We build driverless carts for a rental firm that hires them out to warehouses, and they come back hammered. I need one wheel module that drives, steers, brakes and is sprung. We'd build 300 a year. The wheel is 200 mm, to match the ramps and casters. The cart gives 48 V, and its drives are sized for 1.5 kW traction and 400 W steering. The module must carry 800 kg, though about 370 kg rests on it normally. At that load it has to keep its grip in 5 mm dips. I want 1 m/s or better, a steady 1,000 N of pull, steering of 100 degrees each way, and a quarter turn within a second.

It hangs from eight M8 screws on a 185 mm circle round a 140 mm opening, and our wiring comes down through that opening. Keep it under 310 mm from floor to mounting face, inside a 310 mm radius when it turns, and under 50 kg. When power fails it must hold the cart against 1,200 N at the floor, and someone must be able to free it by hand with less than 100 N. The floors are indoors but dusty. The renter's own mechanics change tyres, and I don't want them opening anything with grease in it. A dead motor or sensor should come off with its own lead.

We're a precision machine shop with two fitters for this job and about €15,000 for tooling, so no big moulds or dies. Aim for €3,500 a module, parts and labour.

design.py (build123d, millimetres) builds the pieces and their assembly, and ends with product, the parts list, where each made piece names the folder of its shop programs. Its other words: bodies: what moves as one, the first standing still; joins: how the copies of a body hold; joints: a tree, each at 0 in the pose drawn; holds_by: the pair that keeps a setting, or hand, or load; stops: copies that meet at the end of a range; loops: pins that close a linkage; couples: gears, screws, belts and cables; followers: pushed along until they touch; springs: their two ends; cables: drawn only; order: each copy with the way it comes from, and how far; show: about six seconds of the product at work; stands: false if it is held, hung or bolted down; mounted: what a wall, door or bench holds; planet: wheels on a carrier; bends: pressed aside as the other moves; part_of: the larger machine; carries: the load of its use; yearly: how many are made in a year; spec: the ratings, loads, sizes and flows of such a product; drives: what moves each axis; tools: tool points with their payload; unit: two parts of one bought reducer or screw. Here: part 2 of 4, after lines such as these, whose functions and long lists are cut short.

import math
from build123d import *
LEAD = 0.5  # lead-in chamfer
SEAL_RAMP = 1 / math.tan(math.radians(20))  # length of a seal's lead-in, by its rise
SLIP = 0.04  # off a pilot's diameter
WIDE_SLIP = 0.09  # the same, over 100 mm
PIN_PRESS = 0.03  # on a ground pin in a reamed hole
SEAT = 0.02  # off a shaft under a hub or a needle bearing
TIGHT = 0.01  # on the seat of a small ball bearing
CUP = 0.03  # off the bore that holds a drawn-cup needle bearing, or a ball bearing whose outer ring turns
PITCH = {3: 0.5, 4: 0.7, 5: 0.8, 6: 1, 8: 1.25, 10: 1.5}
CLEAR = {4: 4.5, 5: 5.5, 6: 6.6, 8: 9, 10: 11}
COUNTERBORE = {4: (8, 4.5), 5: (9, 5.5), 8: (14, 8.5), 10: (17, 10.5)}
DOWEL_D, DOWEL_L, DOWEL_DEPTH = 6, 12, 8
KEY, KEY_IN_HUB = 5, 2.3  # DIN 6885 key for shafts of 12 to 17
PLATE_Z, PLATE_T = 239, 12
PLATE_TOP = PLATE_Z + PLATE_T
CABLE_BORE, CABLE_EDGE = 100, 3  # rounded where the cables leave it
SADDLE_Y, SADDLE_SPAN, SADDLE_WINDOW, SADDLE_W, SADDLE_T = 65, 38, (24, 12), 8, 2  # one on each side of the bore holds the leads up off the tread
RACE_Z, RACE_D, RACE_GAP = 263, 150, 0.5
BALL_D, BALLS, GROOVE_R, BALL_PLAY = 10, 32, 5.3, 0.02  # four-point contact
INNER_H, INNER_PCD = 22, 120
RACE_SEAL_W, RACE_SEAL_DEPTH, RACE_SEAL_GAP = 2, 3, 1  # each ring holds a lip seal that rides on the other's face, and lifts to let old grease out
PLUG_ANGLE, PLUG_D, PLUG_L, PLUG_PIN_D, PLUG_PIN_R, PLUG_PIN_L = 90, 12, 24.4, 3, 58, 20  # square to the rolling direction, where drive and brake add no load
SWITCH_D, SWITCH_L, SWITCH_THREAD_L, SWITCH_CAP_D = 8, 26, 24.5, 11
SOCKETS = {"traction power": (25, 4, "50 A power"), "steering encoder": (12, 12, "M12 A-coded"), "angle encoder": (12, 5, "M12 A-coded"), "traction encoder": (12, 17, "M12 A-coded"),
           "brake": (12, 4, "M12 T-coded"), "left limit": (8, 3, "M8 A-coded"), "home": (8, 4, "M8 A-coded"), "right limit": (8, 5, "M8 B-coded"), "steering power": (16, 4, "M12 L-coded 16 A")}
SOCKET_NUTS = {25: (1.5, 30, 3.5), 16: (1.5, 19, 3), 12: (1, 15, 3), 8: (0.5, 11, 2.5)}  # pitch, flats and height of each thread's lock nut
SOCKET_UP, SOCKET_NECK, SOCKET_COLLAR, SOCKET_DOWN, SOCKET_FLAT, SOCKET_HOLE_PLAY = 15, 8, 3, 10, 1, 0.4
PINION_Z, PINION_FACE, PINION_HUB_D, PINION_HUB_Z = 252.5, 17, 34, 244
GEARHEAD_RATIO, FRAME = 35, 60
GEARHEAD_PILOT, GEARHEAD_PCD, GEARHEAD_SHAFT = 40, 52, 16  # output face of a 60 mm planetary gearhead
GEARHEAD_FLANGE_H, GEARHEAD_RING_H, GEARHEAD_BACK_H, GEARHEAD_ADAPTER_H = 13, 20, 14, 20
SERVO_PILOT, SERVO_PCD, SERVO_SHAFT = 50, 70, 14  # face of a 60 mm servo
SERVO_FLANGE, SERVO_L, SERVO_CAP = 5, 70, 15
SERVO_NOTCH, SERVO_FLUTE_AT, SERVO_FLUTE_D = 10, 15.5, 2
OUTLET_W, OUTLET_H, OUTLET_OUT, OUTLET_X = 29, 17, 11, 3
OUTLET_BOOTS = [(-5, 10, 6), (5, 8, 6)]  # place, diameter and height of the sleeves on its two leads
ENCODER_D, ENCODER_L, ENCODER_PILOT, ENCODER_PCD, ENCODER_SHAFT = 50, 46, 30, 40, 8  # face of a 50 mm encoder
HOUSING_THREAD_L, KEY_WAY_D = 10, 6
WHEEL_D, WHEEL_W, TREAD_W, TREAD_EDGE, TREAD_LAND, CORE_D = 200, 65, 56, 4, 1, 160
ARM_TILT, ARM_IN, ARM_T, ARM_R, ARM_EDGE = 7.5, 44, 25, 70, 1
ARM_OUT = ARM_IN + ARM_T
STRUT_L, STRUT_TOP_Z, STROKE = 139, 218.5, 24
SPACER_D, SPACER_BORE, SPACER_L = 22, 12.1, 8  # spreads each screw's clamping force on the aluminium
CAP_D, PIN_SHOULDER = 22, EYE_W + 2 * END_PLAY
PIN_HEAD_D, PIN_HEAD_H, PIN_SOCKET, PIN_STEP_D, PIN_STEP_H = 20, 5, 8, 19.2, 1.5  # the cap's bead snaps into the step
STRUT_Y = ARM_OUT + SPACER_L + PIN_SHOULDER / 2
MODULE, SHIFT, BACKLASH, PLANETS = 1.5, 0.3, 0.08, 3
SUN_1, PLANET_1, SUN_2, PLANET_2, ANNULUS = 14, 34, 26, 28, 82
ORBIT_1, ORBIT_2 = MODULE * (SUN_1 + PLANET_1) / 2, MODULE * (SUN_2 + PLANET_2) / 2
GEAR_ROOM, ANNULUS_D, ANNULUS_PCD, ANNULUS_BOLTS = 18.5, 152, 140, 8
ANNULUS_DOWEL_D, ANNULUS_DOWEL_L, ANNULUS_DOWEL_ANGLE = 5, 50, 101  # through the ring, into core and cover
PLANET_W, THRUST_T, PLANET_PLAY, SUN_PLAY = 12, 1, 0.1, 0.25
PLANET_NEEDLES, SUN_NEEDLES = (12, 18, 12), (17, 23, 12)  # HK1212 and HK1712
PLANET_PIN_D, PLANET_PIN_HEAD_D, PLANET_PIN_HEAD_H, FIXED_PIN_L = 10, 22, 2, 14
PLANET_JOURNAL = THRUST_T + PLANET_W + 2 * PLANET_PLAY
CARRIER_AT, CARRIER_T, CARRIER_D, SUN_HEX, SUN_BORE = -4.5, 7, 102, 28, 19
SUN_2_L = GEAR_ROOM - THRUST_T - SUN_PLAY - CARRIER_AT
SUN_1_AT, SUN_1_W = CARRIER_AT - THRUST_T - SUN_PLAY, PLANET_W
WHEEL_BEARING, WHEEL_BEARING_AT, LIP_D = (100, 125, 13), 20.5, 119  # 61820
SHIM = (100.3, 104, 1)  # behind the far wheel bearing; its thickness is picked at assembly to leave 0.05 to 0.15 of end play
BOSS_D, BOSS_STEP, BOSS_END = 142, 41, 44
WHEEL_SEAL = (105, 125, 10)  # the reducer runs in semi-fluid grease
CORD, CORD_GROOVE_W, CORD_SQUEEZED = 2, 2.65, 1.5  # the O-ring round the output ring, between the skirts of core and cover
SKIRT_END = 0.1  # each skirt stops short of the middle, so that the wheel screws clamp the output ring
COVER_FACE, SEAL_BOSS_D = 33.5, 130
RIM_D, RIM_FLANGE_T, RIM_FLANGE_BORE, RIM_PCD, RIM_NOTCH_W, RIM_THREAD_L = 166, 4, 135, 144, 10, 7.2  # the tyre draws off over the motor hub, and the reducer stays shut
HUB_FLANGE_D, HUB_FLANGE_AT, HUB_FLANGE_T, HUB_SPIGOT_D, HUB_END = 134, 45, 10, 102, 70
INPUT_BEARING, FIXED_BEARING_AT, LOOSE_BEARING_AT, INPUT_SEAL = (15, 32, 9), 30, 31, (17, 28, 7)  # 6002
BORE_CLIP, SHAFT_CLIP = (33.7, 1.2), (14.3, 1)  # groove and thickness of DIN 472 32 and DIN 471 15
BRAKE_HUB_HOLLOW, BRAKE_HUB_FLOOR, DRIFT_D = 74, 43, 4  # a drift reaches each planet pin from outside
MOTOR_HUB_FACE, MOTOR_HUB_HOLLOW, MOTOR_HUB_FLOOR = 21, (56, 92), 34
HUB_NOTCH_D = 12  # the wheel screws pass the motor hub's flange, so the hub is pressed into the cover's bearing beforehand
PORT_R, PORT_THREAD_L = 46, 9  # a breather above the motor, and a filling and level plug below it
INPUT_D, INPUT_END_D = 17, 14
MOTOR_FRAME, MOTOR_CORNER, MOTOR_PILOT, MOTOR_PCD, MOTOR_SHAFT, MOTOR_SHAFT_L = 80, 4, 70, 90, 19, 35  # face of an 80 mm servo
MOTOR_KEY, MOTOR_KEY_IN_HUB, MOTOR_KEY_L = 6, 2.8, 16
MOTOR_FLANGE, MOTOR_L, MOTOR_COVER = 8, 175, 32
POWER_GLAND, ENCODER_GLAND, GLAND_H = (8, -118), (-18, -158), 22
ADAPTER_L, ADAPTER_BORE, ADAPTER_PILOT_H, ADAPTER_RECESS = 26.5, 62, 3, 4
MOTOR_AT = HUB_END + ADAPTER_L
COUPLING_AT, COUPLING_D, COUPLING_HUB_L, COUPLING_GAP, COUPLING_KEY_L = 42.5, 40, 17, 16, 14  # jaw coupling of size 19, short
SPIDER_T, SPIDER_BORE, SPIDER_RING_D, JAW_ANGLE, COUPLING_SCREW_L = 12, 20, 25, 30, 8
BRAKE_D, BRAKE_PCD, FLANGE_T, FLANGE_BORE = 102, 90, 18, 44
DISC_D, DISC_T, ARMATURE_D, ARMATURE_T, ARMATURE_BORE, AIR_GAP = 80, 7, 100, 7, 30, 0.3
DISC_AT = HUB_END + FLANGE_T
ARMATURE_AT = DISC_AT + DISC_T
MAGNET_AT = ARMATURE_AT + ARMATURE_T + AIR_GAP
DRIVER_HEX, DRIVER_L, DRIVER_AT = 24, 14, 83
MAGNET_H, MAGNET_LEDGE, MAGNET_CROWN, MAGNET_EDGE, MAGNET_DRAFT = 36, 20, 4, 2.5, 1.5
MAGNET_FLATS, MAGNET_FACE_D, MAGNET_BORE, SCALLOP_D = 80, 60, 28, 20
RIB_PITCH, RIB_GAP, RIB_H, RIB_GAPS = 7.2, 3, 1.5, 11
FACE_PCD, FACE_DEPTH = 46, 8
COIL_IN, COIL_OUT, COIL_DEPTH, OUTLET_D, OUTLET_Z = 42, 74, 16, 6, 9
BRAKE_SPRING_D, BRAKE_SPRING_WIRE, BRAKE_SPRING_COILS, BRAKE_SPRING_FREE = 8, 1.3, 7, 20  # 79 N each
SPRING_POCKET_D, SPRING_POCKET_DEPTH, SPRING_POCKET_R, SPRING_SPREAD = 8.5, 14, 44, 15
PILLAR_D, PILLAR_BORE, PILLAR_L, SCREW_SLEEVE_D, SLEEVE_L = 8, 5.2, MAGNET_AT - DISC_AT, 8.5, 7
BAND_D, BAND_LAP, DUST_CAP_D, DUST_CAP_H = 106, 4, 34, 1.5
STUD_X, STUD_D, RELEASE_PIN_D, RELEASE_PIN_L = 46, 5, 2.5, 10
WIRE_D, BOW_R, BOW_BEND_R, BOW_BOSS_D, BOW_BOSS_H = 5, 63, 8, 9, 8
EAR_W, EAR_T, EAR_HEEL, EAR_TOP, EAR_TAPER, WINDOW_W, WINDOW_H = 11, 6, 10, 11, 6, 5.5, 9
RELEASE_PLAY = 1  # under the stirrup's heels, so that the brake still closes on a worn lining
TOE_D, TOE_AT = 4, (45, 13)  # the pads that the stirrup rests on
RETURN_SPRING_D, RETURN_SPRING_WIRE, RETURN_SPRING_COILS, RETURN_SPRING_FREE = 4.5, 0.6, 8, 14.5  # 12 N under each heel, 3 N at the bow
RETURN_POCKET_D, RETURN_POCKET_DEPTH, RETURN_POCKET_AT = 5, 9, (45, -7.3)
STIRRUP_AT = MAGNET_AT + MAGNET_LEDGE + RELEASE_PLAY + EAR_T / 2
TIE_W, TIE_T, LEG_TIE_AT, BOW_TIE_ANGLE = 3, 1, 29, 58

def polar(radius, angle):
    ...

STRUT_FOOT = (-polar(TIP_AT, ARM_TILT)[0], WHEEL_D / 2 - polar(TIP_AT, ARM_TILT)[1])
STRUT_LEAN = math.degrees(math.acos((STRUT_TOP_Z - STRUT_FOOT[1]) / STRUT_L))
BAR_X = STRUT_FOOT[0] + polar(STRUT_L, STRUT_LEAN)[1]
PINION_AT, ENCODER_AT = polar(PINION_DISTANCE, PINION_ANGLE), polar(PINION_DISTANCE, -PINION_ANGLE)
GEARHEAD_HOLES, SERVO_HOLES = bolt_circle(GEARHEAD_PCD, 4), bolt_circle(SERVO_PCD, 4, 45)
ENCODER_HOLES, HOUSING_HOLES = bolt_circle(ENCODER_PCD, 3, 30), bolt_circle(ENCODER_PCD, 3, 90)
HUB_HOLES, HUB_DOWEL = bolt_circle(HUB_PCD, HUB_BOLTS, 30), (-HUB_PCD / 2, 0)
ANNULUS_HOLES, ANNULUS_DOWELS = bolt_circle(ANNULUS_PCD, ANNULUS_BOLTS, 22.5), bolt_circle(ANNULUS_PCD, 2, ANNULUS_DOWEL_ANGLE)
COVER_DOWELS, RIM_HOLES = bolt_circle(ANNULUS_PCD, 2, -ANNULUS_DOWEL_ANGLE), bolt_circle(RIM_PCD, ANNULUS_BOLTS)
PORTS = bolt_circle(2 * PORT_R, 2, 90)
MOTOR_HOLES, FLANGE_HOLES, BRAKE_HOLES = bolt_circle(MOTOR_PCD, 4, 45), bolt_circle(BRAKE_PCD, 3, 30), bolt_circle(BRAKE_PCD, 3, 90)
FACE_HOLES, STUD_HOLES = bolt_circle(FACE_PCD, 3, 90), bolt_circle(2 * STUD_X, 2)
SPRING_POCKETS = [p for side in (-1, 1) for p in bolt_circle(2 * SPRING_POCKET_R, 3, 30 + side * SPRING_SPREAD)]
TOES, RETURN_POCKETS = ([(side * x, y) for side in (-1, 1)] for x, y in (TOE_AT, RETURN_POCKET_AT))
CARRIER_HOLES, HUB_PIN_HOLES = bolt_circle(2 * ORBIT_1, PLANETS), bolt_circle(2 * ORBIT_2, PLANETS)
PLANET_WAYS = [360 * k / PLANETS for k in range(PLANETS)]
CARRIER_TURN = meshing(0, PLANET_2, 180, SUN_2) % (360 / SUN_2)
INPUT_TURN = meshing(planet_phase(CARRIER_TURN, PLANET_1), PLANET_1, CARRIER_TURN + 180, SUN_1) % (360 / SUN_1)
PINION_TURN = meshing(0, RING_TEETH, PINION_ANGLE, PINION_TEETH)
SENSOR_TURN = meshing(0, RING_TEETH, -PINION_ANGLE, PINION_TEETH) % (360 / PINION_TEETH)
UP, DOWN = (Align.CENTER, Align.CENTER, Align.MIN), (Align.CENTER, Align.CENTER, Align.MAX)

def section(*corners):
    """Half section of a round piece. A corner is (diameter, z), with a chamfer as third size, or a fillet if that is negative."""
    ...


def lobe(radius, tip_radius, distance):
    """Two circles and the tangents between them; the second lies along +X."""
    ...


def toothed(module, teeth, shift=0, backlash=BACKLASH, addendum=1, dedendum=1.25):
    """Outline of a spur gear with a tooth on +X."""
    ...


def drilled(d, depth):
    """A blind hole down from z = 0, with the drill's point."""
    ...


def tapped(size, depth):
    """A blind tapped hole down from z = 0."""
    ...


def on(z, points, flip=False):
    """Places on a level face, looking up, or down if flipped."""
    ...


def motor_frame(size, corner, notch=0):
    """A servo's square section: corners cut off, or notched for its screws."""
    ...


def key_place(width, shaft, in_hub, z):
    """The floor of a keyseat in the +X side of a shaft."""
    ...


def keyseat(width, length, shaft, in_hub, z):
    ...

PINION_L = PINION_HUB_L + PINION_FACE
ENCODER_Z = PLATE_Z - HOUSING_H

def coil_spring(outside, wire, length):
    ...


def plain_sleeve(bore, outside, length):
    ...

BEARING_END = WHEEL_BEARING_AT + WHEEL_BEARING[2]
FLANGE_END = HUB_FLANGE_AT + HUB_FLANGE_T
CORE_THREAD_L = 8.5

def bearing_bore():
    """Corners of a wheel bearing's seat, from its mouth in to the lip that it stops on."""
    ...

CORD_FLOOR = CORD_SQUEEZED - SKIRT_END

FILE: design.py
def make_wheel_core():
    """Its skirt centres one half of the output ring, and holds the O-ring in its mouth."""
    half, d, gland = WHEEL_W / 2, CORE_D - WIDE_SLIP, ANNULUS_D + 2 * CORD_GROOVE_W
    with BuildPart() as core:
        revolve(section((ANNULUS_D, GEAR_ROOM), (ANNULUS_D, CORD_FLOOR, LEAD), (gland, CORD_FLOOR), (gland, SKIRT_END), (d, SKIRT_END, LEAD), (d, half), (BOSS_D, half),
                        (BOSS_D, BOSS_STEP, 1), (SEAL_BOSS_D, BOSS_STEP), (SEAL_BOSS_D, BOSS_END, LEAD), *bearing_bore()), Axis.Z)
        with Locations(*on(GEAR_ROOM, ANNULUS_HOLES, True)):
            add(tapped(5, CORE_THREAD_L), mode=Mode.SUBTRACT)
        with Locations(*on(GEAR_ROOM, ANNULUS_DOWELS, True)):
            add(drilled(ANNULUS_DOWEL_D, DOWEL_DEPTH), mode=Mode.SUBTRACT)
    return core.part


def make_wheel_cover():
    """Its skirt centres it on the other half of the output ring, and squeezes the O-ring."""
    d = CORE_D - WIDE_SLIP
    with BuildPart() as cover:
        revolve(section((ANNULUS_D, GEAR_ROOM), (ANNULUS_D, SKIRT_END, LEAD), (d, SKIRT_END, LEAD), (d, COVER_FACE, LEAD), (SEAL_BOSS_D, COVER_FACE), (SEAL_BOSS_D, BOSS_END, LEAD),
                        *bearing_bore()), Axis.Z)
        with Locations(*on(COVER_FACE, ANNULUS_HOLES)):
            Hole(CLEAR[5] / 2)
        with Locations(*on(COVER_FACE, RIM_HOLES)):
            add(tapped(5, RIM_THREAD_L), mode=Mode.SUBTRACT)
        with Locations(*on(GEAR_ROOM, COVER_DOWELS, True)):
            add(drilled(ANNULUS_DOWEL_D, DOWEL_DEPTH), mode=Mode.SUBTRACT)
    return cover.part


ANNULUS_ADDENDUM = 0.8  # shortened to clear the planets' root fillets
ANNULUS_TIP_D, ANNULUS_ROOT_D = (MODULE * (ANNULUS - 2 * SHIFT + 2 * k) for k in (-ANNULUS_ADDENDUM, 1.25))


def make_output_ring():
    d = ANNULUS_D - WIDE_SLIP
    with BuildPart() as ring:
        revolve(section((0, -GEAR_ROOM), (d, -GEAR_ROOM, LEAD), (d, GEAR_ROOM, LEAD), (0, GEAR_ROOM)), Axis.Z)
        extrude(toothed(MODULE, ANNULUS, -SHIFT, -BACKLASH, 1.25, ANNULUS_ADDENDUM), GEAR_ROOM, both=True, mode=Mode.SUBTRACT)
        with Locations(*on(GEAR_ROOM, ANNULUS_HOLES)):
            Hole(CLEAR[5] / 2)
        with Locations(*on(GEAR_ROOM, ANNULUS_DOWELS)):
            Hole(ANNULUS_DOWEL_D / 2)
    return ring.part


def hub_outside(face, shoulder):
    """Corners of a fixed hub: bearing seat, seal track, flange and the spigot for the arm. The track is hardened and plunge ground, and enters its seal from the back."""
    seat, track, spigot = WHEEL_BEARING[0], WHEEL_SEAL[0], HUB_SPIGOT_D - WIDE_SLIP
    return ((seat, face, LEAD), (seat, shoulder), (track - 2 * LEAD, shoulder), (track, shoulder + LEAD * SEAL_RAMP), (track, HUB_FLANGE_AT, -LEAD), (HUB_FLANGE_D, HUB_FLANGE_AT, LEAD),
            (HUB_FLANGE_D, FLANGE_END, LEAD), (spigot, FLANGE_END), (spigot, HUB_END, LEAD))


def hub_flange_holes():
    with BuildPart() as holes:
        with Locations(*on(FLANGE_END, HUB_HOLES)):
            Cylinder(4, HUB_FLANGE_T, align=DOWN)
        with Locations(*on(FLANGE_END, [HUB_DOWEL])):
            add(drilled(DOWEL_D, DOWEL_DEPTH))
    return holes.part


CLIP_AT = FIXED_BEARING_AT + INPUT_BEARING[2]
BRAKE_SEAL_AT, MOTOR_SEAL_AT = (at - INPUT_SEAL[2] - 1.5 for at in (FIXED_BEARING_AT, LOOSE_BEARING_AT))
INPUT_WAY = INPUT_D + 2
FACE_THREAD_L, MOTOR_THREAD_L, FLANGE_THREAD_L, HUB_PIN_DEPTH = 12, 14, 11, 16


def make_brake_hub():
    seat, seal, (groove, clip) = INPUT_BEARING[1], INPUT_SEAL[1], BORE_CLIP
    with BuildPart() as hub:
        revolve(section(*hub_outside(GEAR_ROOM, BEARING_END), (BRAKE_HUB_HOLLOW, HUB_END, LEAD), (BRAKE_HUB_HOLLOW, BRAKE_HUB_FLOOR), (seat, BRAKE_HUB_FLOOR, LEAD),
                        (seat, CLIP_AT + clip + 0.1), (groove, CLIP_AT + clip + 0.1), (groove, CLIP_AT), (seat, CLIP_AT), (seat, FIXED_BEARING_AT),
                        (seal, FIXED_BEARING_AT, LEAD), (seal, BRAKE_SEAL_AT), (INPUT_WAY, BRAKE_SEAL_AT), (INPUT_WAY, GEAR_ROOM)), Axis.Z)
        add(hub_flange_holes(), mode=Mode.SUBTRACT)
        with Locations(*on(HUB_END, FLANGE_HOLES)):
            add(tapped(5, FACE_THREAD_L), mode=Mode.SUBTRACT)
        with Locations(*on(GEAR_ROOM, HUB_PIN_HOLES, True)):
            add(drilled(PLANET_PIN_D, HUB_PIN_DEPTH), mode=Mode.SUBTRACT)
            Hole(DRIFT_D / 2)
    return hub.part


LOOSE_SEAT_AT, LOOSE_SEAT_END = LOOSE_BEARING_AT - 0.5, LOOSE_BEARING_AT + INPUT_BEARING[2]  # the outer ring floats in its seat as the shaft warms
SHIM_END = BEARING_END + SHIM[2]
PORT_DEPTH = HUB_END - MOTOR_HUB_FLOOR + 1
COUPLING_KEY_AT = COUPLING_AT + COUPLING_HUB_L / 2


def make_motor_hub():
    seat, seal, (inner, outer) = INPUT_BEARING[1], INPUT_SEAL[1], MOTOR_HUB_HOLLOW
    with BuildPart() as hub:
        revolve(section(*hub_outside(MOTOR_HUB_FACE, SHIM_END), (MOTOR_PILOT, HUB_END, LEAD), (MOTOR_PILOT, LOOSE_SEAT_END), (seat, LOOSE_SEAT_END, LEAD), (seat, LOOSE_SEAT_AT),
                        (seal, LOOSE_SEAT_AT, LEAD), (seal, MOTOR_SEAL_AT), (INPUT_WAY, MOTOR_SEAL_AT), (INPUT_WAY, MOTOR_HUB_FACE)), Axis.Z)
        revolve(section((inner, MOTOR_HUB_FACE), (outer, MOTOR_HUB_FACE), (outer, MOTOR_HUB_FLOOR), (inner, MOTOR_HUB_FLOOR)), Axis.Z, mode=Mode.SUBTRACT)
        add(hub_flange_holes(), mode=Mode.SUBTRACT)
        with Locations(*on(FLANGE_END, ANNULUS_HOLES)):
            Cylinder(HUB_NOTCH_D / 2, HUB_FLANGE_T, align=DOWN, mode=Mode.SUBTRACT)
        with Locations(*on(HUB_END, MOTOR_HOLES)):
            add(tapped(6, MOTOR_THREAD_L), mode=Mode.SUBTRACT)
        with Locations(*on(HUB_END, PORTS)):
            add(tapped(5, PORT_THREAD_L), mode=Mode.SUBTRACT)
            add(drilled(5 - PITCH[5], PORT_DEPTH), mode=Mode.SUBTRACT)
        with Locations(Rot(0, 0, -INPUT_TURN) * Location((0, 0, COUPLING_KEY_AT), (0, 90, 0))):  # way in for the coupling's set screw
            Cylinder(KEY_WAY_D / 2, HUB_FLANGE_D, align=UP, mode=Mode.SUBTRACT)
    return hub.part


def make_bearing_shim():
    with BuildPart() as shim:
        Cylinder(SHIM[1] / 2, SHIM[2], align=UP)
        Hole(SHIM[0] / 2)
    return shim.part


def make_motor_adapter():
    pilot = MOTOR_PILOT - SLIP
    with BuildPart() as adapter:
        extrude(motor_frame(MOTOR_FRAME, MOTOR_CORNER), ADAPTER_L, dir=(0, 0, 1))
        revolve(section((0, -ADAPTER_PILOT_H), (pilot, -ADAPTER_PILOT_H, LEAD), (pilot, 0), (0, 0)), Axis.Z)
        with Locations((0, 0, ADAPTER_L)):
            CounterBoreHole(ADAPTER_BORE / 2, MOTOR_PILOT / 2, ADAPTER_RECESS)
            CounterSinkHole(MOTOR_PILOT / 2, MOTOR_PILOT / 2 + LEAD, ADAPTER_RECESS, 90)
        with Locations(*on(ADAPTER_L, MOTOR_HOLES)):
            Hole(CLEAR[6] / 2)
    return adapter.part


INPUT_END, INPUT_TAIL = DRIVER_AT + DRIVER_L - LEAD, COUPLING_AT + COUPLING_HUB_L - LEAD
DRIVER_KEY_L, DRIVER_KEY_AT = 10, DRIVER_AT + DRIVER_L / 2 - LEAD
INPUT_KEYS = [(DRIVER_KEY_L, DRIVER_KEY_AT), (COUPLING_KEY_L, -COUPLING_KEY_AT)]
INPUT_RISE = 0.3  # of the lead-in at each bearing's shoulder; the seals go on over a fitting sleeve that ends on it


def make_input_shaft():
    d, seat, (groove, clip) = INPUT_D - SEAT, INPUT_BEARING[0] + TIGHT, SHAFT_CLIP
    free, end, shoulder, ramp = INPUT_BEARING[0] - 0.2, INPUT_END_D - SEAT, d - 2 * INPUT_RISE, INPUT_RISE * SEAL_RAMP
    with BuildPart() as shaft:
        revolve(section((0, -INPUT_TAIL), (end, -INPUT_TAIL, LEAD), (end, -COUPLING_AT), (seat, -COUPLING_AT, 0.2), (seat, -LOOSE_SEAT_END - clip - 0.1),
                        (groove, -LOOSE_SEAT_END - clip - 0.1), (groove, -LOOSE_SEAT_END), (seat, -LOOSE_SEAT_END), (seat, -LOOSE_BEARING_AT), (shoulder, -LOOSE_BEARING_AT),
                        (d, ramp - LOOSE_BEARING_AT), (d, FIXED_BEARING_AT - ramp), (shoulder, FIXED_BEARING_AT), (seat, FIXED_BEARING_AT),
                        (seat, CLIP_AT), (groove, CLIP_AT), (groove, CLIP_AT + clip + 0.1), (seat, CLIP_AT + clip + 0.1), (seat, CLIP_AT + 3), (free, CLIP_AT + 4), (free, DRIVER_AT),
                        (end, DRIVER_AT), (end, INPUT_END, LEAD), (0, INPUT_END)), Axis.Z)
        extrude(toothed(MODULE, SUN_1, SHIFT).moved(Pos(0, 0, SUN_1_AT)), SUN_1_W, dir=(0, 0, -1))
        for length, at in INPUT_KEYS:
            extrude(keyseat(KEY, length, INPUT_END_D, KEY_IN_HUB, at), KEY, mode=Mode.SUBTRACT)
        with Locations((0, 0, INPUT_END)):
            add(tapped(5, FACE_THREAD_L), mode=Mode.SUBTRACT)
    return shaft.part


def planet(teeth):
    bore = PLANET_NEEDLES[1] - CUP
    with BuildPart() as gear:
        extrude(toothed(MODULE, teeth, -SHIFT), PLANET_W, dir=(0, 0, 1))
        with Locations((0, 0, PLANET_W)):
            CounterSinkHole(bore / 2, bore / 2 + LEAD, counter_sink_angle=90)
    return gear.part


def make_first_planet():
    return planet(PLANET_1)


def make_second_planet():
    return planet(PLANET_2)


def planet_pin(length):
    d, shank, top = PLANET_NEEDLES[0] - SEAT, PLANET_PIN_D + PIN_PRESS, PLANET_JOURNAL + PLANET_PIN_HEAD_H
    with BuildPart() as pin:
        revolve(section((0, -length), (shank, -length, LEAD), (shank, 0), (d, 0), (d, PLANET_JOURNAL), (PLANET_PIN_HEAD_D, PLANET_JOURNAL), (PLANET_PIN_HEAD_D, top), (0, top)), Axis.Z)
    return pin.part


def make_carrier_pin():
    return planet_pin(CARRIER_T)


def make_hub_pin():
    return planet_pin(FIXED_PIN_L)


def make_carrier():
    with BuildPart() as carrier:
        revolve(section((0, 0), (CARRIER_D, 0, LEAD), (CARRIER_D, CARRIER_T, LEAD), (0, CARRIER_T)), Axis.Z)
        with BuildSketch():
            RegularPolygon(SUN_HEX / 2, 6, major_radius=False)
        extrude(amount=CARRIER_T, mode=Mode.SUBTRACT)
        with Locations(*on(CARRIER_T, CARRIER_HOLES)):
            Hole(PLANET_PIN_D / 2)
    return carrier.part


SUN_HUB_D = 31  # over the hexagon's corners
SUN_FLOOR = SUN_2_L - SUN_NEEDLES[2] - 1


def make_second_sun():
    """Its hexagon is driven by the carrier and is set in retaining compound."""
    seat, floor = SUN_NEEDLES[1] - CUP, SUN_FLOOR
    with BuildPart() as sun:
        revolve(section((0, 0), (SUN_HUB_D, 0, LEAD), (SUN_HUB_D, CARRIER_T), (0, CARRIER_T)), Axis.Z)
        with BuildSketch():
            RegularPolygon((SUN_HEX - SLIP) / 2, 6, major_radius=False)
        extrude(amount=CARRIER_T, mode=Mode.INTERSECT)
        extrude(toothed(MODULE, SUN_2, SHIFT).moved(Pos(0, 0, CARRIER_T)), SUN_2_L - CARRIER_T, dir=(0, 0, 1))
        revolve(section((0, 0), (SUN_BORE, 0), (SUN_BORE, floor), (seat, floor), (seat, SUN_2_L - LEAD), (seat + 2 * LEAD, SUN_2_L), (0, SUN_2_L)), Axis.Z, mode=Mode.SUBTRACT)
    return sun.part


# ---------------------------------------------------------------- brake
FLANGE_HOLLOW, FLANGE_WALL, FLANGE_PILOT_H, FLANGE_SINK = 66, 8, 3, 8


def make_brake_flange():
    pilot, floor = BRAKE_HUB_HOLLOW - SLIP, FLANGE_T - FLANGE_WALL
    with BuildPart() as flange:
        revolve(section((FLANGE_HOLLOW, -FLANGE_PILOT_H, LEAD), (pilot, -FLANGE_PILOT_H, LEAD), (pilot, 0), (BRAKE_D, 0, LEAD), (BRAKE_D, FLANGE_T, LEAD), (FLANGE_BORE, FLANGE_T, LEAD),
                        (FLANGE_BORE, floor), (FLANGE_HOLLOW, floor)), Axis.Z)
        with Locations(*on(FLANGE_T, FLANGE_HOLES)):
            CounterBoreHole(CLEAR[5] / 2, COUNTERBORE[5][0] / 2, FLANGE_SINK)
        with Locations(*on(FLANGE_T, BRAKE_HOLES)):
            add(tapped(5, FLANGE_THREAD_L), mode=Mode.SUBTRACT)
    return flange.part


DRIVER_D = 27  # over the hexagon's corners


def make_brake_driver():
    with BuildPart() as driver:
        revolve(section((INPUT_END_D, 0), (DRIVER_D, 0), (DRIVER_D, DRIVER_L, 1), (INPUT_END_D, DRIVER_L)), Axis.Z)
        with BuildSketch():
            RegularPolygon(DRIVER_HEX / 2, 6, major_radius=False)
        extrude(amount=DRIVER_L, mode=Mode.INTERSECT)
        Box(INPUT_END_D / 2 + KEY_IN_HUB, KEY, DRIVER_L, align=(Align.MIN, Align.CENTER, Align.MIN), mode=Mode.SUBTRACT)
    return driver.part


NOTCH_W = PILLAR_D + 0.4


def armature_outline():
    with BuildSketch() as outline:
        Circle(ARMATURE_D / 2)
        with PolarLocations(BRAKE_PCD / 2 + PILLAR_D / 2, 3, 90):
            SlotCenterToCenter(PILLAR_D, NOTCH_W, mode=Mode.SUBTRACT)
    return outline.sketch


def make_armature():
    with BuildPart() as armature:
        extrude(armature_outline(), ARMATURE_T, dir=(0, 0, 1))
        Hole(ARMATURE_BORE / 2)
        with Locations(*on(ARMATURE_T, STUD_HOLES)):
            Hole(2)
    return armature.part


def magnet_casting(back=0, front=0):
    """The ribbed, crowned drum as cast, with stock on its back and on its middle face."""
    slope, rim = math.tan(math.radians(MAGNET_DRAFT)), MAGNET_H - MAGNET_CROWN
    rim_d = BRAKE_D - 2 * slope * rim
    with BuildPart() as gaps:
        revolve(section((MAGNET_FACE_D, MAGNET_H - RIB_H), (BRAKE_D + 2, rim - RIB_H - 0.3), (BRAKE_D + 2, MAGNET_H + 1), (MAGNET_FACE_D, MAGNET_H + 1)), Axis.Z)
        with BuildSketch():
            with GridLocations(RIB_PITCH, 0, RIB_GAPS, 1):
                Rectangle(RIB_GAP, 2 * BRAKE_D)
        extrude(amount=2 * MAGNET_H, mode=Mode.INTERSECT)
    with BuildPart() as drum:
        revolve(section((0, -back), (BRAKE_D + 2 * slope * back, -back), (rim_d, rim, -MAGNET_EDGE), (MAGNET_FACE_D, MAGNET_H), (0, MAGNET_H)), Axis.Z)
        add(gaps.part, mode=Mode.SUBTRACT)
        if front:
            with Locations((0, 0, MAGNET_H)):
                Cone(MAGNET_FACE_D / 2 - 0.5, MAGNET_FACE_D / 2 - 0.5 - front, front, align=UP)
    return drum.part


def make_magnet_body():
    with BuildPart() as body:
        add(magnet_casting())
        with BuildSketch(Plane.XY.offset(MAGNET_LEDGE)):  # seats for the stirrup and the screws
            with GridLocations(MAGNET_FLATS + SCALLOP_D, 0, 2, 1):
                Rectangle(SCALLOP_D, BRAKE_D)
            with PolarLocations(BRAKE_PCD / 2 + SCALLOP_D / 2, 3, 90):
                SlotCenterToCenter(SCALLOP_D, SCALLOP_D)
        extrude(amount=MAGNET_H, mode=Mode.SUBTRACT)
        revolve(section((COIL_IN, 0), (COIL_OUT, 0), (COIL_OUT, COIL_DEPTH), (COIL_IN, COIL_DEPTH)), Axis.Z, mode=Mode.SUBTRACT)
        Hole(MAGNET_BORE / 2)
        with Locations(*BRAKE_HOLES, *STUD_HOLES):
            Hole(CLEAR[5] / 2)
        with Locations(*SPRING_POCKETS):
            Cylinder(SPRING_POCKET_D / 2, SPRING_POCKET_DEPTH, align=UP, mode=Mode.SUBTRACT)
        with Locations(*on(MAGNET_LEDGE, RETURN_POCKETS)):
            Cylinder(RETURN_POCKET_D / 2, RETURN_POCKET_DEPTH, align=DOWN, mode=Mode.SUBTRACT)
        with Locations(*on(MAGNET_H, FACE_HOLES)):
            add(tapped(4, FACE_DEPTH), mode=Mode.SUBTRACT)
        with Locations(Location((0, -COIL_OUT / 2 + 2, OUTLET_Z), (90, 0, 0))):
            Cylinder(OUTLET_D / 2, SCALLOP_D, align=UP, mode=Mode.SUBTRACT)
    return body.part


def make_brake_pillar():
    return plain_sleeve(PILLAR_BORE, PILLAR_D, PILLAR_L)


def make_screw_sleeve():
    return plain_sleeve(PILLAR_BORE, SCREW_SLEEVE_D, SLEEVE_L)


BRAKE_SPRING_L = SPRING_POCKET_DEPTH + AIR_GAP


def make_brake_spring():
    return coil_spring(BRAKE_SPRING_D, BRAKE_SPRING_WIRE, BRAKE_SPRING_L)


RETURN_SPRING_L, RETURN_SPRING_AT = RETURN_POCKET_DEPTH + RELEASE_PLAY, MAGNET_AT + MAGNET_LEDGE - RETURN_POCKET_DEPTH


def make_return_spring():
    return coil_spring(RETURN_SPRING_D, RETURN_SPRING_WIRE, RETURN_SPRING_L)


STUD_EYE = STIRRUP_AT - ARMATURE_AT - ARMATURE_T
STUD_TOP = STUD_EYE + EAR_T / 2 + 0.5
STUD_THREAD_L, STUD_RELIEF_W, STUD_RELIEF_D, STUD_EYE_D = 6.5, 1.5, 2.9, 2.6


def release_stud_section():
    return section((0, -STUD_THREAD_L), (4, -STUD_THREAD_L, LEAD), (4, -STUD_RELIEF_W), (STUD_RELIEF_D, -STUD_RELIEF_W), (STUD_RELIEF_D, 0), (STUD_D, 0),
                   (STUD_D, STUD_TOP, LEAD), (0, STUD_TOP))


def make_release_stud():
    with BuildPart() as stud:
        revolve(release_stud_section(), Axis.Z)
        with Locations(Location((0, 0, STUD_EYE), (0, 90, 0))):
            Hole(STUD_EYE_D / 2)
    return stud.part


def stirrup_casting():
    knee = math.sqrt(BOW_R ** 2 - STUD_X ** 2)
    with BuildLine() as bow:
        Line((-STUD_X, EAR_TOP), (-STUD_X, knee))
        ThreePointArc((-STUD_X, knee), (0, BOW_R), (STUD_X, knee))
        Line((STUD_X, knee), (STUD_X, EAR_TOP))
        fillet(bow.vertices().group_by(Axis.Y)[-1], BOW_BEND_R)
    with BuildPart() as stirrup:
        with BuildSketch(Plane((-STUD_X, EAR_TOP, 0), x_dir=(1, 0, 1), z_dir=(0, 1, 0))):
            Circle(WIRE_D / 2)
        sweep(path=bow.wire())
        with BuildSketch():
            with Locations(*STUD_HOLES):
                Polygon((-EAR_W / 2, -EAR_HEEL), (EAR_W / 2, -EAR_HEEL), (EAR_W / 2, EAR_TOP), (EAR_T / 2, EAR_TOP + EAR_TAPER), (-EAR_T / 2, EAR_TOP + EAR_TAPER), (-EAR_W / 2, EAR_TOP), align=None)
                RectangleRounded(WINDOW_W, WINDOW_H, 0.8, mode=Mode.SUBTRACT)
        extrude(amount=EAR_T / 2, both=True)
        with Locations(*on(-EAR_T / 2, TOES)):
            Cylinder(TOE_D / 2, RELEASE_PLAY, align=DOWN)
        with Locations(Location((0, BOW_R + 0.5, 0), (90, 0, 0))):
            Cylinder(BOW_BOSS_D / 2, BOW_BOSS_H)
    return stirrup.part


def make_stirrup():
    with BuildPart() as stirrup:
        add(stirrup_casting())
        with Locations(Location((0, BOW_R, 0), (90, 0, 0))):  # M5 for a handle
            Hole(2.5)
        Cylinder(RELEASE_PIN_D / 2, 2 * BOW_R, rotation=(0, 90, 0), mode=Mode.SUBTRACT)
    return stirrup.part


# ---------------------------------------------------------------- standard parts
def turned(*corners):
    with BuildPart() as part:
        revolve(section(*corners), Axis.Z)
    return part.part


def socket_screw(size, length, head, height, key, depth):
    """A screw from its shank and the corners of its head, with a hexagon socket."""
    with BuildPart() as screw:
        revolve(section((0, -length), (size, -length, min(0.12 * size, 0.6)), (size, 0), *head, (0, height)), Axis.Z)
        with BuildSketch(Plane.XY.offset(height)):
            RegularPolygon(key / 2, 6, major_radius=False)
        extrude(amount=-depth, mode=Mode.SUBTRACT)
    return screw.part


def make_cap_screw(size, length):
    """ISO 4762."""
    head, key = {4: (7, 3), 5: (8.5, 4), 6: (10, 5), 8: (13, 6), 10: (16, 8)}[size]
    return socket_screw(size, length, [(head, 0), (head, size, 0.09 * size)], size, key, 0.55 * size)

def make_button_screw(size, length):
    """ISO 7380."""
    head, height, key = {4: (7.6, 2.2, 2.5), 5: (9.5, 2.75, 3)}[size]
    return socket_screw(size, length, [(head, 0), (head, 0.15 * height), (0.8 * head, 0.65 * height), (0.45 * head, height)], height, key, 0.6 * height)


def make_countersunk_screw(size, length):
    """ISO 10642."""
    head = 2.24 * size
    with BuildPart() as screw:
        revolve(section((0, -length), (size, -length, 0.1 * size), (size, (size - head) / 2), (head, 0), (0, 0)), Axis.Z)
        with BuildSketch():
            RegularPolygon(0.625 * size / 2, 6, major_radius=False)
        extrude(amount=-0.4 * size, mode=Mode.SUBTRACT)
    return screw.part


def make_set_screw(size, length):
    """ISO 4026."""
    return socket_screw(size, length, [], 0, size / 2, 0.4 * size)


def make_dowel(d, length):
    """ISO 2338, or DIN 6325 if hardened."""
    return turned((0, 0), (d, 0, d / 10), (d, length, d / 10), (0, length))


def make_spring_pin(d, length):
    """ISO 8752, as it sits in its hole."""
    with BuildPart() as pin:
        revolve(section((0.6 * d, 0), (d, 0, d / 10), (d, length, d / 10), (0.6 * d, length)), Axis.Z)
        Box(d / 10, d, length, align=(Align.CENTER, Align.MIN, Align.MIN), mode=Mode.SUBTRACT)
    return pin.part


def make_thin_nut(size, flats, height):
    """ISO 4035, or the lock nut of a socket."""
    corners, bevel = 1.17 * flats, 0.2 * height
    with BuildPart() as nut:
        revolve(section((size, 0), (flats, 0), (corners, bevel), (corners, height - bevel), (flats, height), (size, height)), Axis.Z)
        with BuildSketch():
            RegularPolygon(flats / 2, 6, major_radius=False)
        extrude(amount=height, mode=Mode.INTERSECT)
    return nut.part


def make_ring(bore, outside, length):
    """A washer, a wrapped bush or a drawn-cup needle bearing."""
    return turned((bore, 0), (outside, 0), (outside, length), (bore, length))


def make_inner_race(bore, outside, width):
    shoulder = bore + 0.32 * (outside - bore)
    return turned((bore, 0, 0.3), (shoulder, 0), (shoulder, width), (bore, width, 0.3))


def make_outer_race(bore, outside, width):
    inside = bore + 0.32 * (outside - bore) + 0.06
    return turned((inside, 0), (outside, 0, 0.3), (outside, width, 0.3), (inside, width))


def make_lip_seal(bore, outside, width):
    """DIN 3760 AS, with a dust lip; its open side is at z = 0."""
    lip, at = bore - 0.3, 0.3 * width
    return turned((outside - 3, 0), (outside, 0, 0.4), (outside, width, 0.4), (bore, width), (bore, width - 0.4), (bore + 2, width / 2 + 1), (lip, at), (lip, at - 0.5), (bore + 4, at - 1),
                  (bore + 5, width - 2), (outside - 3, width - 2))


def make_raceway_seal(root, way):
    """Lip profile, cut to length and bonded into a ring. It stands outward (1) or inward (-1) from the floor of its groove, with its lip up."""
    face = RACE_SEAL_W + RACE_SEAL_GAP
    profile = [(-0.1, 0), (4, 0), (7.7, face - 0.3), (7.4, face + 0.1), (3.8, 1.3), (RACE_SEAL_DEPTH, RACE_SEAL_W), (-0.1, RACE_SEAL_W)]
    return turned(*[(root + 2 * way * out, z) for out, z in profile])


def make_grease_nipple():
    """DIN 71412 A, M6 x 1."""
    with BuildPart() as nipple:
        revolve(section((2, -5.5), (6, -5.5, 0.6), (6, 0), (4.8, 3), (4.8, 5), (6.5, 6.5), (6.5, 7.2), (4, 9.5), (2, 9.5)), Axis.Z)
        with BuildSketch():
            RegularPolygon(3.5, 6, major_radius=False)
            Circle(1, mode=Mode.SUBTRACT)
        extrude(amount=3)
    return nipple.part


def make_breather():
    return socket_screw(5, 6, [(9, 0), (9, 5, 0.5)], 5, 3, 2.5)


def make_o_ring(bore):
    with BuildPart() as ring:
        Torus((bore + CORD) / 2, CORD / 2)
    return ring.part


def make_circlip(bore, outside, thickness):
    with BuildPart() as clip:
        with BuildSketch():
            Circle(outside / 2)
            Circle(bore / 2, mode=Mode.SUBTRACT)
            Rectangle(outside, bore / 5, align=(Align.MIN, Align.CENTER), mode=Mode.SUBTRACT)
        extrude(amount=thickness)
    return clip.part


def make_key(width, length):
    """DIN 6885 A, along X."""
    with BuildPart() as key:
        with BuildSketch():
            SlotOverall(length, width)
        extrude(amount=width)
    return key.part


def make_ball():
    with BuildPart() as ball:
        Sphere(BALL_D / 2)
    return ball.part


def make_ball_spacer():
    half = polar(RACE_D / 2, 180 / BALLS)[1]
    with BuildPart() as spacer:
        Cylinder(BALL_D / 2 - 1, 2 * half - BALL_D + 1.2)
        with Locations((0, 0, half), (0, 0, -half)):
            Sphere(BALL_D / 2 + 0.15, mode=Mode.SUBTRACT)
    return spacer.part


def make_screw_cap():
    bead, bore, lip = PIN_STEP_D + 0.1, PIN_HEAD_D + 0.05, PIN_STEP_H - 0.05
    return turned((bore, 0.3), (CAP_D, 0.3), (CAP_D, PIN_HEAD_H + 1, -0.6), (0, PIN_HEAD_H + 1), (0, PIN_HEAD_H), (bore, PIN_HEAD_H), (bore, lip), (bead, lip), (bead, lip - 0.4))


def make_cable_saddle():
    (wide, high), t = SADDLE_WINDOW, SADDLE_T
    with BuildPart() as saddle:
        with BuildSketch(Plane.XZ):
            RectangleRounded(wide + 2 * t, 2 * (high + t), 2 * t)
            Rectangle(SADDLE_SPAN + SADDLE_W, 2 * t)
            RectangleRounded(wide, 2 * high, t, mode=Mode.SUBTRACT)
        extrude(amount=SADDLE_W / 2, both=True)
        split(bisect_by=Plane.XY)
        with GridLocations(SADDLE_SPAN, 0, 2, 1):
            Hole(CLEAR[4] / 2)
    return saddle.part


def make_cable_tie(bundle_r, reach):
    """Drawn shut round the stirrup's wire, at the origin, and the cables beside it."""
    with BuildPart() as tie:
        with BuildSketch():
            add(lobe(WIRE_D / 2 + TIE_T, bundle_r + TIE_T, reach))
            with Locations((reach + bundle_r + 2, 0)):
                RectangleRounded(4, 4.5, 0.6)
            add(lobe(WIRE_D / 2, bundle_r, reach), mode=Mode.SUBTRACT)
        extrude(amount=TIE_W / 2, both=True)
    return tie.part


# ---------------------------------------------------------------- bought units
def make_socket(name):
    """A coded circular panel socket, moulded on to its unit's lead; it goes in from below and has its lock nut above."""
    thread, poles, _ = SOCKETS[name]
    nose = 12 if thread == 16 else thread
    mouth = 0.72 * nose
    with BuildPart() as socket:
        revolve(section((0, -SOCKET_DOWN), (thread, -SOCKET_DOWN, LEAD), (thread, SOCKET_NECK), (nose, SOCKET_NECK + LEAD), (nose, SOCKET_UP, LEAD), (mouth, SOCKET_UP),
                        (mouth, SOCKET_NECK), (0, SOCKET_NECK)), Axis.Z)
        with Locations((thread / 2 - SOCKET_FLAT, 0, 0)):
            Box(thread, thread, SOCKET_UP, align=(Align.MIN, Align.CENTER, Align.MIN), mode=Mode.SUBTRACT)
        with BuildSketch():
            RegularPolygon(SOCKET_NUTS[thread][1] / 2, 6, major_radius=False)
        extrude(amount=-SOCKET_COLLAR)
        with BuildSketch(Plane.XY.offset(SOCKET_NECK)):
            with PolarLocations(0.3 * mouth, poles, 180 / poles):
                Circle(nose * min(0.05, 0.45 / poles))
            with Locations((-mouth / 2, 0)):
                Circle(nose / 14)
        extrude(amount=SOCKET_UP - SOCKET_NECK - 2)
    return socket.part


def jaws(count, start, angle, inside):
    """Sectors of the coupling's section."""
    with BuildSketch() as sectors:
        with PolarLocations(0, count, start):
            Polygon((0, 0), polar(COUPLING_D, -angle / 2), polar(COUPLING_D, angle / 2), align=None)
        Circle(COUPLING_D / 2, mode=Mode.INTERSECT)
        Circle(inside / 2, mode=Mode.SUBTRACT)
    return sectors.sketch


def make_coupling_hub(bore, key, in_hub, first_jaw):
    with BuildPart() as hub:
        revolve(section((bore, 0, 0.2), (COUPLING_D, 0, LEAD), (COUPLING_D, COUPLING_HUB_L), (bore, COUPLING_HUB_L)), Axis.Z)
        extrude(jaws(3, first_jaw, JAW_ANGLE, SPIDER_RING_D + LEAD).moved(Pos(0, 0, COUPLING_HUB_L)), (COUPLING_GAP + SPIDER_T) / 2, dir=(0, 0, 1))
        Box(bore / 2 + in_hub, key, COUPLING_HUB_L, align=(Align.MIN, Align.CENTER, Align.MIN), mode=Mode.SUBTRACT)
        with Locations(Location((0, 0, COUPLING_HUB_L / 2), (0, 90, 0))):
            Cylinder(2.5, COUPLING_D, align=UP, mode=Mode.SUBTRACT)
    return hub.part


def make_spider():
    with BuildPart() as spider:
        with BuildSketch():
            add(jaws(6, 30, 60.5 - JAW_ANGLE, SPIDER_BORE))
            Circle(SPIDER_RING_D / 2)
            Circle(SPIDER_BORE / 2, mode=Mode.SUBTRACT)
        extrude(amount=SPIDER_T / 2, both=True)
        with PolarLocations((SPIDER_RING_D + COUPLING_D) / 4, 6, 30):
            Cylinder(1.5, COUPLING_GAP)
    return spider.part


def make_proximity_switch():
    return turned((0, -SWITCH_L), (SWITCH_CAP_D, -SWITCH_L, LEAD), (SWITCH_CAP_D, -SWITCH_THREAD_L), (SWITCH_D, -SWITCH_THREAD_L), (SWITCH_D, 0, 0.3), (0, 0))


GEARHEAD_RING_Z = -GEARHEAD_FLANGE_H
GEARHEAD_BACK_Z = GEARHEAD_RING_Z - GEARHEAD_RING_H
GEARHEAD_ADAPTER_Z = GEARHEAD_BACK_Z - GEARHEAD_BACK_H
SERVO_Z = PLATE_Z + GEARHEAD_ADAPTER_Z - GEARHEAD_ADAPTER_H
GEARHEAD_SHOULDER = PINION_HUB_Z - PLATE_Z
GEARHEAD_TIP = GEARHEAD_SHOULDER + PINION_L - LEAD
PINION_KEY_L, PINION_KEY_AT = 20, GEARHEAD_SHOULDER + PINION_L / 2
SERVO_SHAFT_L, SERVO_KEY_AT, CORNER = 30, 18, 4


def make_gearhead_flange():
    with BuildPart() as flange:
        revolve(section((20.04, GEARHEAD_RING_Z), (FRAME, GEARHEAD_RING_Z), (FRAME, 0, LEAD), (GEARHEAD_PILOT - SLIP, 0), (GEARHEAD_PILOT - SLIP, 3, LEAD), (20.04, 3)), Axis.Z)
        with Locations(*on(0, GEARHEAD_HOLES)):
            Cylinder(2.5, 12, align=DOWN, mode=Mode.SUBTRACT)
        with Locations((-2, -FRAME / 2, 0), (2, -FRAME / 2, 0)):
            Box(1.5, 1.6, 6, align=DOWN, mode=Mode.SUBTRACT)
        with Locations((0, -FRAME / 2, 0)):
            Box(4, 1.6, 2, align=DOWN, mode=Mode.SUBTRACT)
    return flange.part


def make_gearhead_ring():
    return make_ring(49, FRAME, GEARHEAD_RING_H)


def make_gearhead_back():
    with BuildPart() as back:
        extrude(motor_frame(FRAME, CORNER), -GEARHEAD_BACK_H)
        chamfer(back.edges().filter_by(Plane.XY), LEAD)
        Hole(12.02)
    return back.part


def make_gearhead_adapter():
    with BuildPart() as adapter:
        extrude(motor_frame(FRAME, CORNER), GEARHEAD_ADAPTER_H)
        chamfer(adapter.edges().filter_by(Plane.XY), LEAD)
        Hole(SERVO_PILOT / 2)
        with Locations(*SERVO_HOLES):
            Cylinder(2.5, 14, align=UP, mode=Mode.SUBTRACT)
    return adapter.part


def make_gearhead_output():
    d, low = GEARHEAD_SHAFT - SEAT, GEARHEAD_BACK_Z + 4
    with BuildPart() as output:
        revolve(section((0, low), (48, low), (48, GEARHEAD_RING_Z - 0.1), (20, GEARHEAD_RING_Z - 0.1), (20, GEARHEAD_SHOULDER), (d, GEARHEAD_SHOULDER), (d, GEARHEAD_TIP, LEAD), (0, GEARHEAD_TIP)), Axis.Z)
        extrude(keyseat(KEY, PINION_KEY_L, GEARHEAD_SHAFT, KEY_IN_HUB, PINION_KEY_AT), KEY, mode=Mode.SUBTRACT)
        with Locations((0, 0, GEARHEAD_TIP)):
            Cylinder(2.5, 12.5, align=DOWN, mode=Mode.SUBTRACT)
    return output.part


def make_gearhead_input():
    low, floor = GEARHEAD_ADAPTER_Z - 13, SERVO_Z - PLATE_Z + SERVO_SHAFT_L + 1
    with BuildPart() as sun:
        revolve(section((SERVO_SHAFT, low, LEAD), (34, low), (34, GEARHEAD_ADAPTER_Z - 0.1), (24, GEARHEAD_ADAPTER_Z - 0.1), (24, GEARHEAD_BACK_Z + 0.1), (40, GEARHEAD_BACK_Z + 0.1),
                        (40, GEARHEAD_BACK_Z + 3.9), (0, GEARHEAD_BACK_Z + 3.9), (0, floor), (SERVO_SHAFT, floor)), Axis.Z)
        with Locations((0, 0, low)):
            Box(SERVO_SHAFT / 2 + KEY_IN_HUB, KEY, floor - low, align=(Align.MIN, Align.CENTER, Align.MIN), mode=Mode.SUBTRACT)
    return sun.part


def rotor_section(shaft, drum, length, gap=0.0):
    """Corners of a servo's rotor below its face, or with a gap those of the room that it turns in."""
    return ((0, 6 - length - gap), (shaft + gap / 10, 6 - length - gap), (shaft + gap / 10, -0.72 * length - gap / 4), (drum + 2 * gap, -0.72 * length - gap / 4),
            (drum + 2 * gap, -0.2 * length + gap / 4), (shaft + gap / 10, -0.2 * length + gap / 4))


OUTLET_TOP = OUTLET_H - SERVO_L
OUTLET_ENDS = [(OUTLET_X + x, -(FRAME + OUTLET_OUT) / 2, OUTLET_TOP + height) for x, _, height in OUTLET_BOOTS]


def make_steering_servo():
    with BuildPart() as servo:
        extrude(motor_frame(FRAME, CORNER), -SERVO_FLANGE)
        Cylinder((SERVO_PILOT - SLIP) / 2, 3, align=UP)
        extrude(motor_frame(FRAME - 0.6, 1.5, SERVO_NOTCH), SERVO_CAP - SERVO_L)
        with BuildSketch(Plane.XY.offset(-SERVO_FLANGE)):  # flutes along the stator housing
            with GridLocations(2 * SERVO_FLUTE_AT, FRAME, 2, 2):
                Circle(SERVO_FLUTE_D / 2)
            with GridLocations(FRAME, 2 * SERVO_FLUTE_AT, 2, 2):
                Circle(SERVO_FLUTE_D / 2)
        extrude(amount=SERVO_FLANGE + SERVO_CAP - SERVO_L, mode=Mode.SUBTRACT)
        extrude(motor_frame(FRAME, 1.5, SERVO_NOTCH).moved(Pos(0, 0, -SERVO_L)), SERVO_CAP)
        with BuildSketch(Plane.XZ.offset(FRAME / 2)) as outlet:
            with Locations((OUTLET_X, OUTLET_TOP - OUTLET_H / 2)):
                Rectangle(OUTLET_W, OUTLET_H - 0.2)
            chamfer(outlet.vertices().group_by(Axis.Y)[0], 3)
            fillet(outlet.vertices().group_by(Axis.Y)[-1], 1)
        extrude(amount=OUTLET_OUT)
        for end, (_, d, height) in zip(OUTLET_ENDS, OUTLET_BOOTS):
            with Locations(end):
                Cone(d / 2, d / 2 - 0.5, height + 0.2, align=DOWN)
        with Locations(*[Location((x, -FRAME / 2 - OUTLET_OUT, z), (90, 0, 0)) for x, z in OUTLET_SCREWS]):
            Cylinder(1.25, 8, align=DOWN, mode=Mode.SUBTRACT)
            Cylinder(2.6, 1.5, align=DOWN, mode=Mode.SUBTRACT)
        with Locations(*on(0, SERVO_HOLES)):
            Cylinder(CLEAR[5] / 2, SERVO_FLANGE, align=DOWN, mode=Mode.SUBTRACT)
        revolve(section(*rotor_section(SERVO_SHAFT, 30, SERVO_L, 0.4), (SERVO_SHAFT + 0.04, 3), (0, 3)), Axis.Z, mode=Mode.SUBTRACT)
    return servo.part


OUTLET_SCREWS = [(OUTLET_X - 10.5, OUTLET_TOP - 4), (OUTLET_X + 11, OUTLET_TOP - 10)]


def make_outlet_screw():
    """ISO 4762 M2.5 x 5."""
    return socket_screw(2.5, 5, [(4.5, 0), (4.5, 2.5, 0.2)], 2.5, 2, 1.4)


def make_servo_rotor():
    with BuildPart() as rotor:
        revolve(section(*rotor_section(SERVO_SHAFT - SEAT, 30, SERVO_L), (SERVO_SHAFT - SEAT, SERVO_SHAFT_L, LEAD), (0, SERVO_SHAFT_L)), Axis.Z)
        extrude(keyseat(KEY, PINION_KEY_L, SERVO_SHAFT, KEY_IN_HUB, SERVO_KEY_AT), KEY, mode=Mode.SUBTRACT)
    return rotor.part


COUPLING_END = COUPLING_AT + 2 * COUPLING_HUB_L + COUPLING_GAP
MOTOR_KEY_AT = MOTOR_AT - COUPLING_END + COUPLING_HUB_L / 2


def make_traction_motor():
    stack = MOTOR_L - MOTOR_COVER
    with BuildPart() as motor:
        extrude(motor_frame(MOTOR_FRAME, MOTOR_CORNER), -MOTOR_FLANGE)
        Cylinder((MOTOR_PILOT - SLIP) / 2, 3, align=UP)
        extrude(motor_frame(MOTOR_FRAME, 2, 14), -stack)
        with BuildSketch(Plane.XY.offset(-20)):  # cooling fins
            for turn in (0, 90, 180, 270):
                with Locations(Rot(0, 0, turn) * Pos(MOTOR_FRAME / 2, 0)):
                    with GridLocations(0, 7, 1, 6):
                        Rectangle(7, 3.5)
        extrude(amount=-80, mode=Mode.SUBTRACT)
        extrude(motor_frame(MOTOR_FRAME - 2, 2, 14), -MOTOR_L)
        for (x, z), d in ((POWER_GLAND, 22), (ENCODER_GLAND, 14)):
            with BuildSketch(Plane((x, MOTOR_FRAME / 2 - 2, z), x_dir=(1, 0, 0), z_dir=(0, 1, 0))):
                RegularPolygon(d / 2, 6, major_radius=False)
            extrude(amount=GLAND_H - 4)
            with Locations(Location((x, MOTOR_FRAME / 2, z), (-90, 0, 0))):
                Cylinder(d / 2 - 1.5, GLAND_H, align=UP)
        with Locations(*on(0, MOTOR_HOLES)):
            Cylinder(CLEAR[6] / 2, MOTOR_FLANGE, align=DOWN, mode=Mode.SUBTRACT)
        revolve(section(*rotor_section(MOTOR_SHAFT, 42, MOTOR_L, 0.4), (MOTOR_SHAFT + 0.04, 3), (0, 3)), Axis.Z, mode=Mode.SUBTRACT)
    return motor.part


def make_motor_rotor():
    with BuildPart() as rotor:
        revolve(section(*rotor_section(MOTOR_SHAFT - SEAT, 42, MOTOR_L), (MOTOR_SHAFT - SEAT, MOTOR_SHAFT_L, LEAD), (0, MOTOR_SHAFT_L)), Axis.Z)
        extrude(keyseat(MOTOR_KEY, MOTOR_KEY_L, MOTOR_SHAFT, MOTOR_KEY_IN_HUB, MOTOR_KEY_AT), MOTOR_KEY, mode=Mode.SUBTRACT)
    return rotor.part


ENCODER_GLAND_Z, ENCODER_GLAND_L, ENCODER_SHAFT_L, SHAFT_FLAT = -35, 8, 18, 0.5


def make_angle_encoder():
    with BuildPart() as encoder:
        revolve(section((0, -ENCODER_L), (ENCODER_D, -ENCODER_L, -2), (ENCODER_D, -7), (ENCODER_D - 1, -6.5), (ENCODER_D, -6), (ENCODER_D, 0, LEAD), (ENCODER_PILOT - SLIP, 0),
                        (ENCODER_PILOT - SLIP, 3, LEAD), (ENCODER_SHAFT + 0.02, 3), (ENCODER_SHAFT + 0.02, -13.9), (30.4, -13.9), (30.4, -16.1), (0, -16.1)), Axis.Z)
        with Locations(Location((0, ENCODER_D / 2 - 2, ENCODER_GLAND_Z), (-90, 0, 0))):
            Cylinder(5, ENCODER_GLAND_L + 2, align=UP)
        with Locations(*on(0, ENCODER_HOLES)):
            Cylinder(2, 10, align=DOWN, mode=Mode.SUBTRACT)
    return encoder.part


def make_encoder_shaft():
    d = ENCODER_SHAFT - SEAT
    with BuildPart() as shaft:
        revolve(section((0, -16), (30, -16), (30, -14), (d, -14), (d, ENCODER_SHAFT_L, LEAD), (0, ENCODER_SHAFT_L)), Axis.Z)
        with Locations((ENCODER_SHAFT / 2 - SHAFT_FLAT, 0, 6)):
            Box(2, d, ENCODER_SHAFT_L, align=(Align.MIN, Align.CENTER, Align.MIN), mode=Mode.SUBTRACT)
    return shaft.part


def make_friction_disc():
    with BuildPart() as disc:
        revolve(section((0, 0.5), (52, 0.5), (52, 0), (DISC_D, 0), (DISC_D, DISC_T), (52, DISC_T), (52, DISC_T - 0.5), (0, DISC_T - 0.5)), Axis.Z)
        with BuildSketch():
            RegularPolygon(DRIVER_HEX / 2 + 0.08, 6, major_radius=False)
        extrude(amount=DISC_T, mode=Mode.SUBTRACT)
    return disc.part


OUTLET_R, OUTLET_L = BRAKE_D / 2 + 4, 14


def make_coil_grommet():
    with BuildPart() as grommet:
        Cylinder(OUTLET_D / 2 + 0.1, 14, align=UP)
        Box(OUTLET_L, 8, 8)
        fillet(grommet.edges().filter_by(Axis.X), 2)
        Cylinder(1.6, 14, align=UP, mode=Mode.SUBTRACT)
        Cylinder(2.75, OUTLET_L / 2 + 2, rotation=(0, -90, 0), align=UP, mode=Mode.SUBTRACT)
    return grommet.part


def make_dust_band():
    length, bore = MAGNET_AT - DISC_AT + 2 * BAND_LAP, BRAKE_D - 0.8
    return turned((bore, 0), (BAND_D, 0, -1), (BAND_D, 6, -0.8), (BAND_D - 1.5, 7), (BAND_D - 1.5, length - 7), (BAND_D, length - 6, -0.8), (BAND_D, length, -1), (bore, length))


def make_dust_cap():
    plug = MAGNET_BORE + 0.8
    return turned((0, 0), (plug - 4, 0), (plug - 4, -5), (plug, -5, LEAD), (plug, 0), (DUST_CAP_D, 0), (DUST_CAP_D, DUST_CAP_H, -1), (7, DUST_CAP_H), (6, DUST_CAP_H - 0.4), (0, DUST_CAP_H - 0.4))


# ---------------------------------------------------------------- frames of the assembly
NEAR = Pos(0, 0, WHEEL_D / 2) * Rot(0, -ARM_TILT, 0) * Rot(90, 0, 0)  # X along the arms, Z along the axle toward the brake
FAR = NEAR * Rot(180, 0, 0)
FLIP, ACROSS = Rot(180, 0, 0), Rot(90, 0, 0)
SIDES = (-1, 1)
INPUT, CARRIER = NEAR * Rot(0, 0, INPUT_TURN), NEAR * Rot(0, 0, CARRIER_TURN)
MOTOR, ROTOR = NEAR * Pos(0, 0, -MOTOR_AT), INPUT * Pos(0, 0, -MOTOR_AT)
INPUT_KEY_SEATS = [INPUT * key_place(KEY, INPUT_END_D, KEY_IN_HUB, at) for _, at in INPUT_KEYS]
MOTOR_KEY_SEAT = ROTOR * key_place(MOTOR_KEY, MOTOR_SHAFT, MOTOR_KEY_IN_HUB, MOTOR_KEY_AT)
PLUG = Rot(0, 0, PLUG_ANGLE) * Pos(CABLE_BORE / 2, 0, RACE_Z) * Rot(0, 90, 0)
STIRRUP = NEAR * Pos(0, 0, STIRRUP_AT)
GEARHEAD, SERVO, ENCODER = Pos(*PINION_AT, PLATE_Z), Pos(*PINION_AT, SERVO_Z), Pos(*ENCODER_AT, ENCODER_Z)
PINION, SENSOR = GEARHEAD * Rot(0, 0, PINION_TURN), ENCODER * Rot(0, 0, SENSOR_TURN)
FEET = [Pos(STRUT_FOOT[0], side * STRUT_Y, STRUT_FOOT[1]) * Rot(0, STRUT_LEAN, 0) for side in SIDES]
HEADS = [foot * Pos(0, 0, STRUT_L) * FLIP for foot in FEET]
UPPER_PINS, LOWER_PINS = ([Pos(x, side * (ARM_OUT + SPACER_L + PIN_SHOULDER), z) * Rot(-90 * side, 0, 0) for side in SIDES] for x, z in ((BAR_X, STRUT_TOP_Z), STRUT_FOOT))
FIRST_PINS = [CARRIER * Rot(0, 0, way) * Pos(ORBIT_1, 0, CARRIER_AT) * FLIP for way in PLANET_WAYS]
SECOND_PINS = [NEAR * Rot(0, 0, way) * Pos(ORBIT_2, 0, GEAR_ROOM) * FLIP for way in PLANET_WAYS]
PLANET_SEAT = Pos(0, 0, THRUST_T + PLANET_PLAY)
FIRST_PLANETS = [pin * PLANET_SEAT * Rot(0, 0, (CARRIER_TURN + way) * ANNULUS / PLANET_1) for pin, way in zip(FIRST_PINS, PLANET_WAYS)]
SECOND_PLANETS = [pin * PLANET_SEAT * Rot(0, 0, way * ANNULUS / PLANET_2) for pin, way in zip(SECOND_PINS, PLANET_WAYS)]
BRIDGE_Z = PLATE_TOP + INNER_H
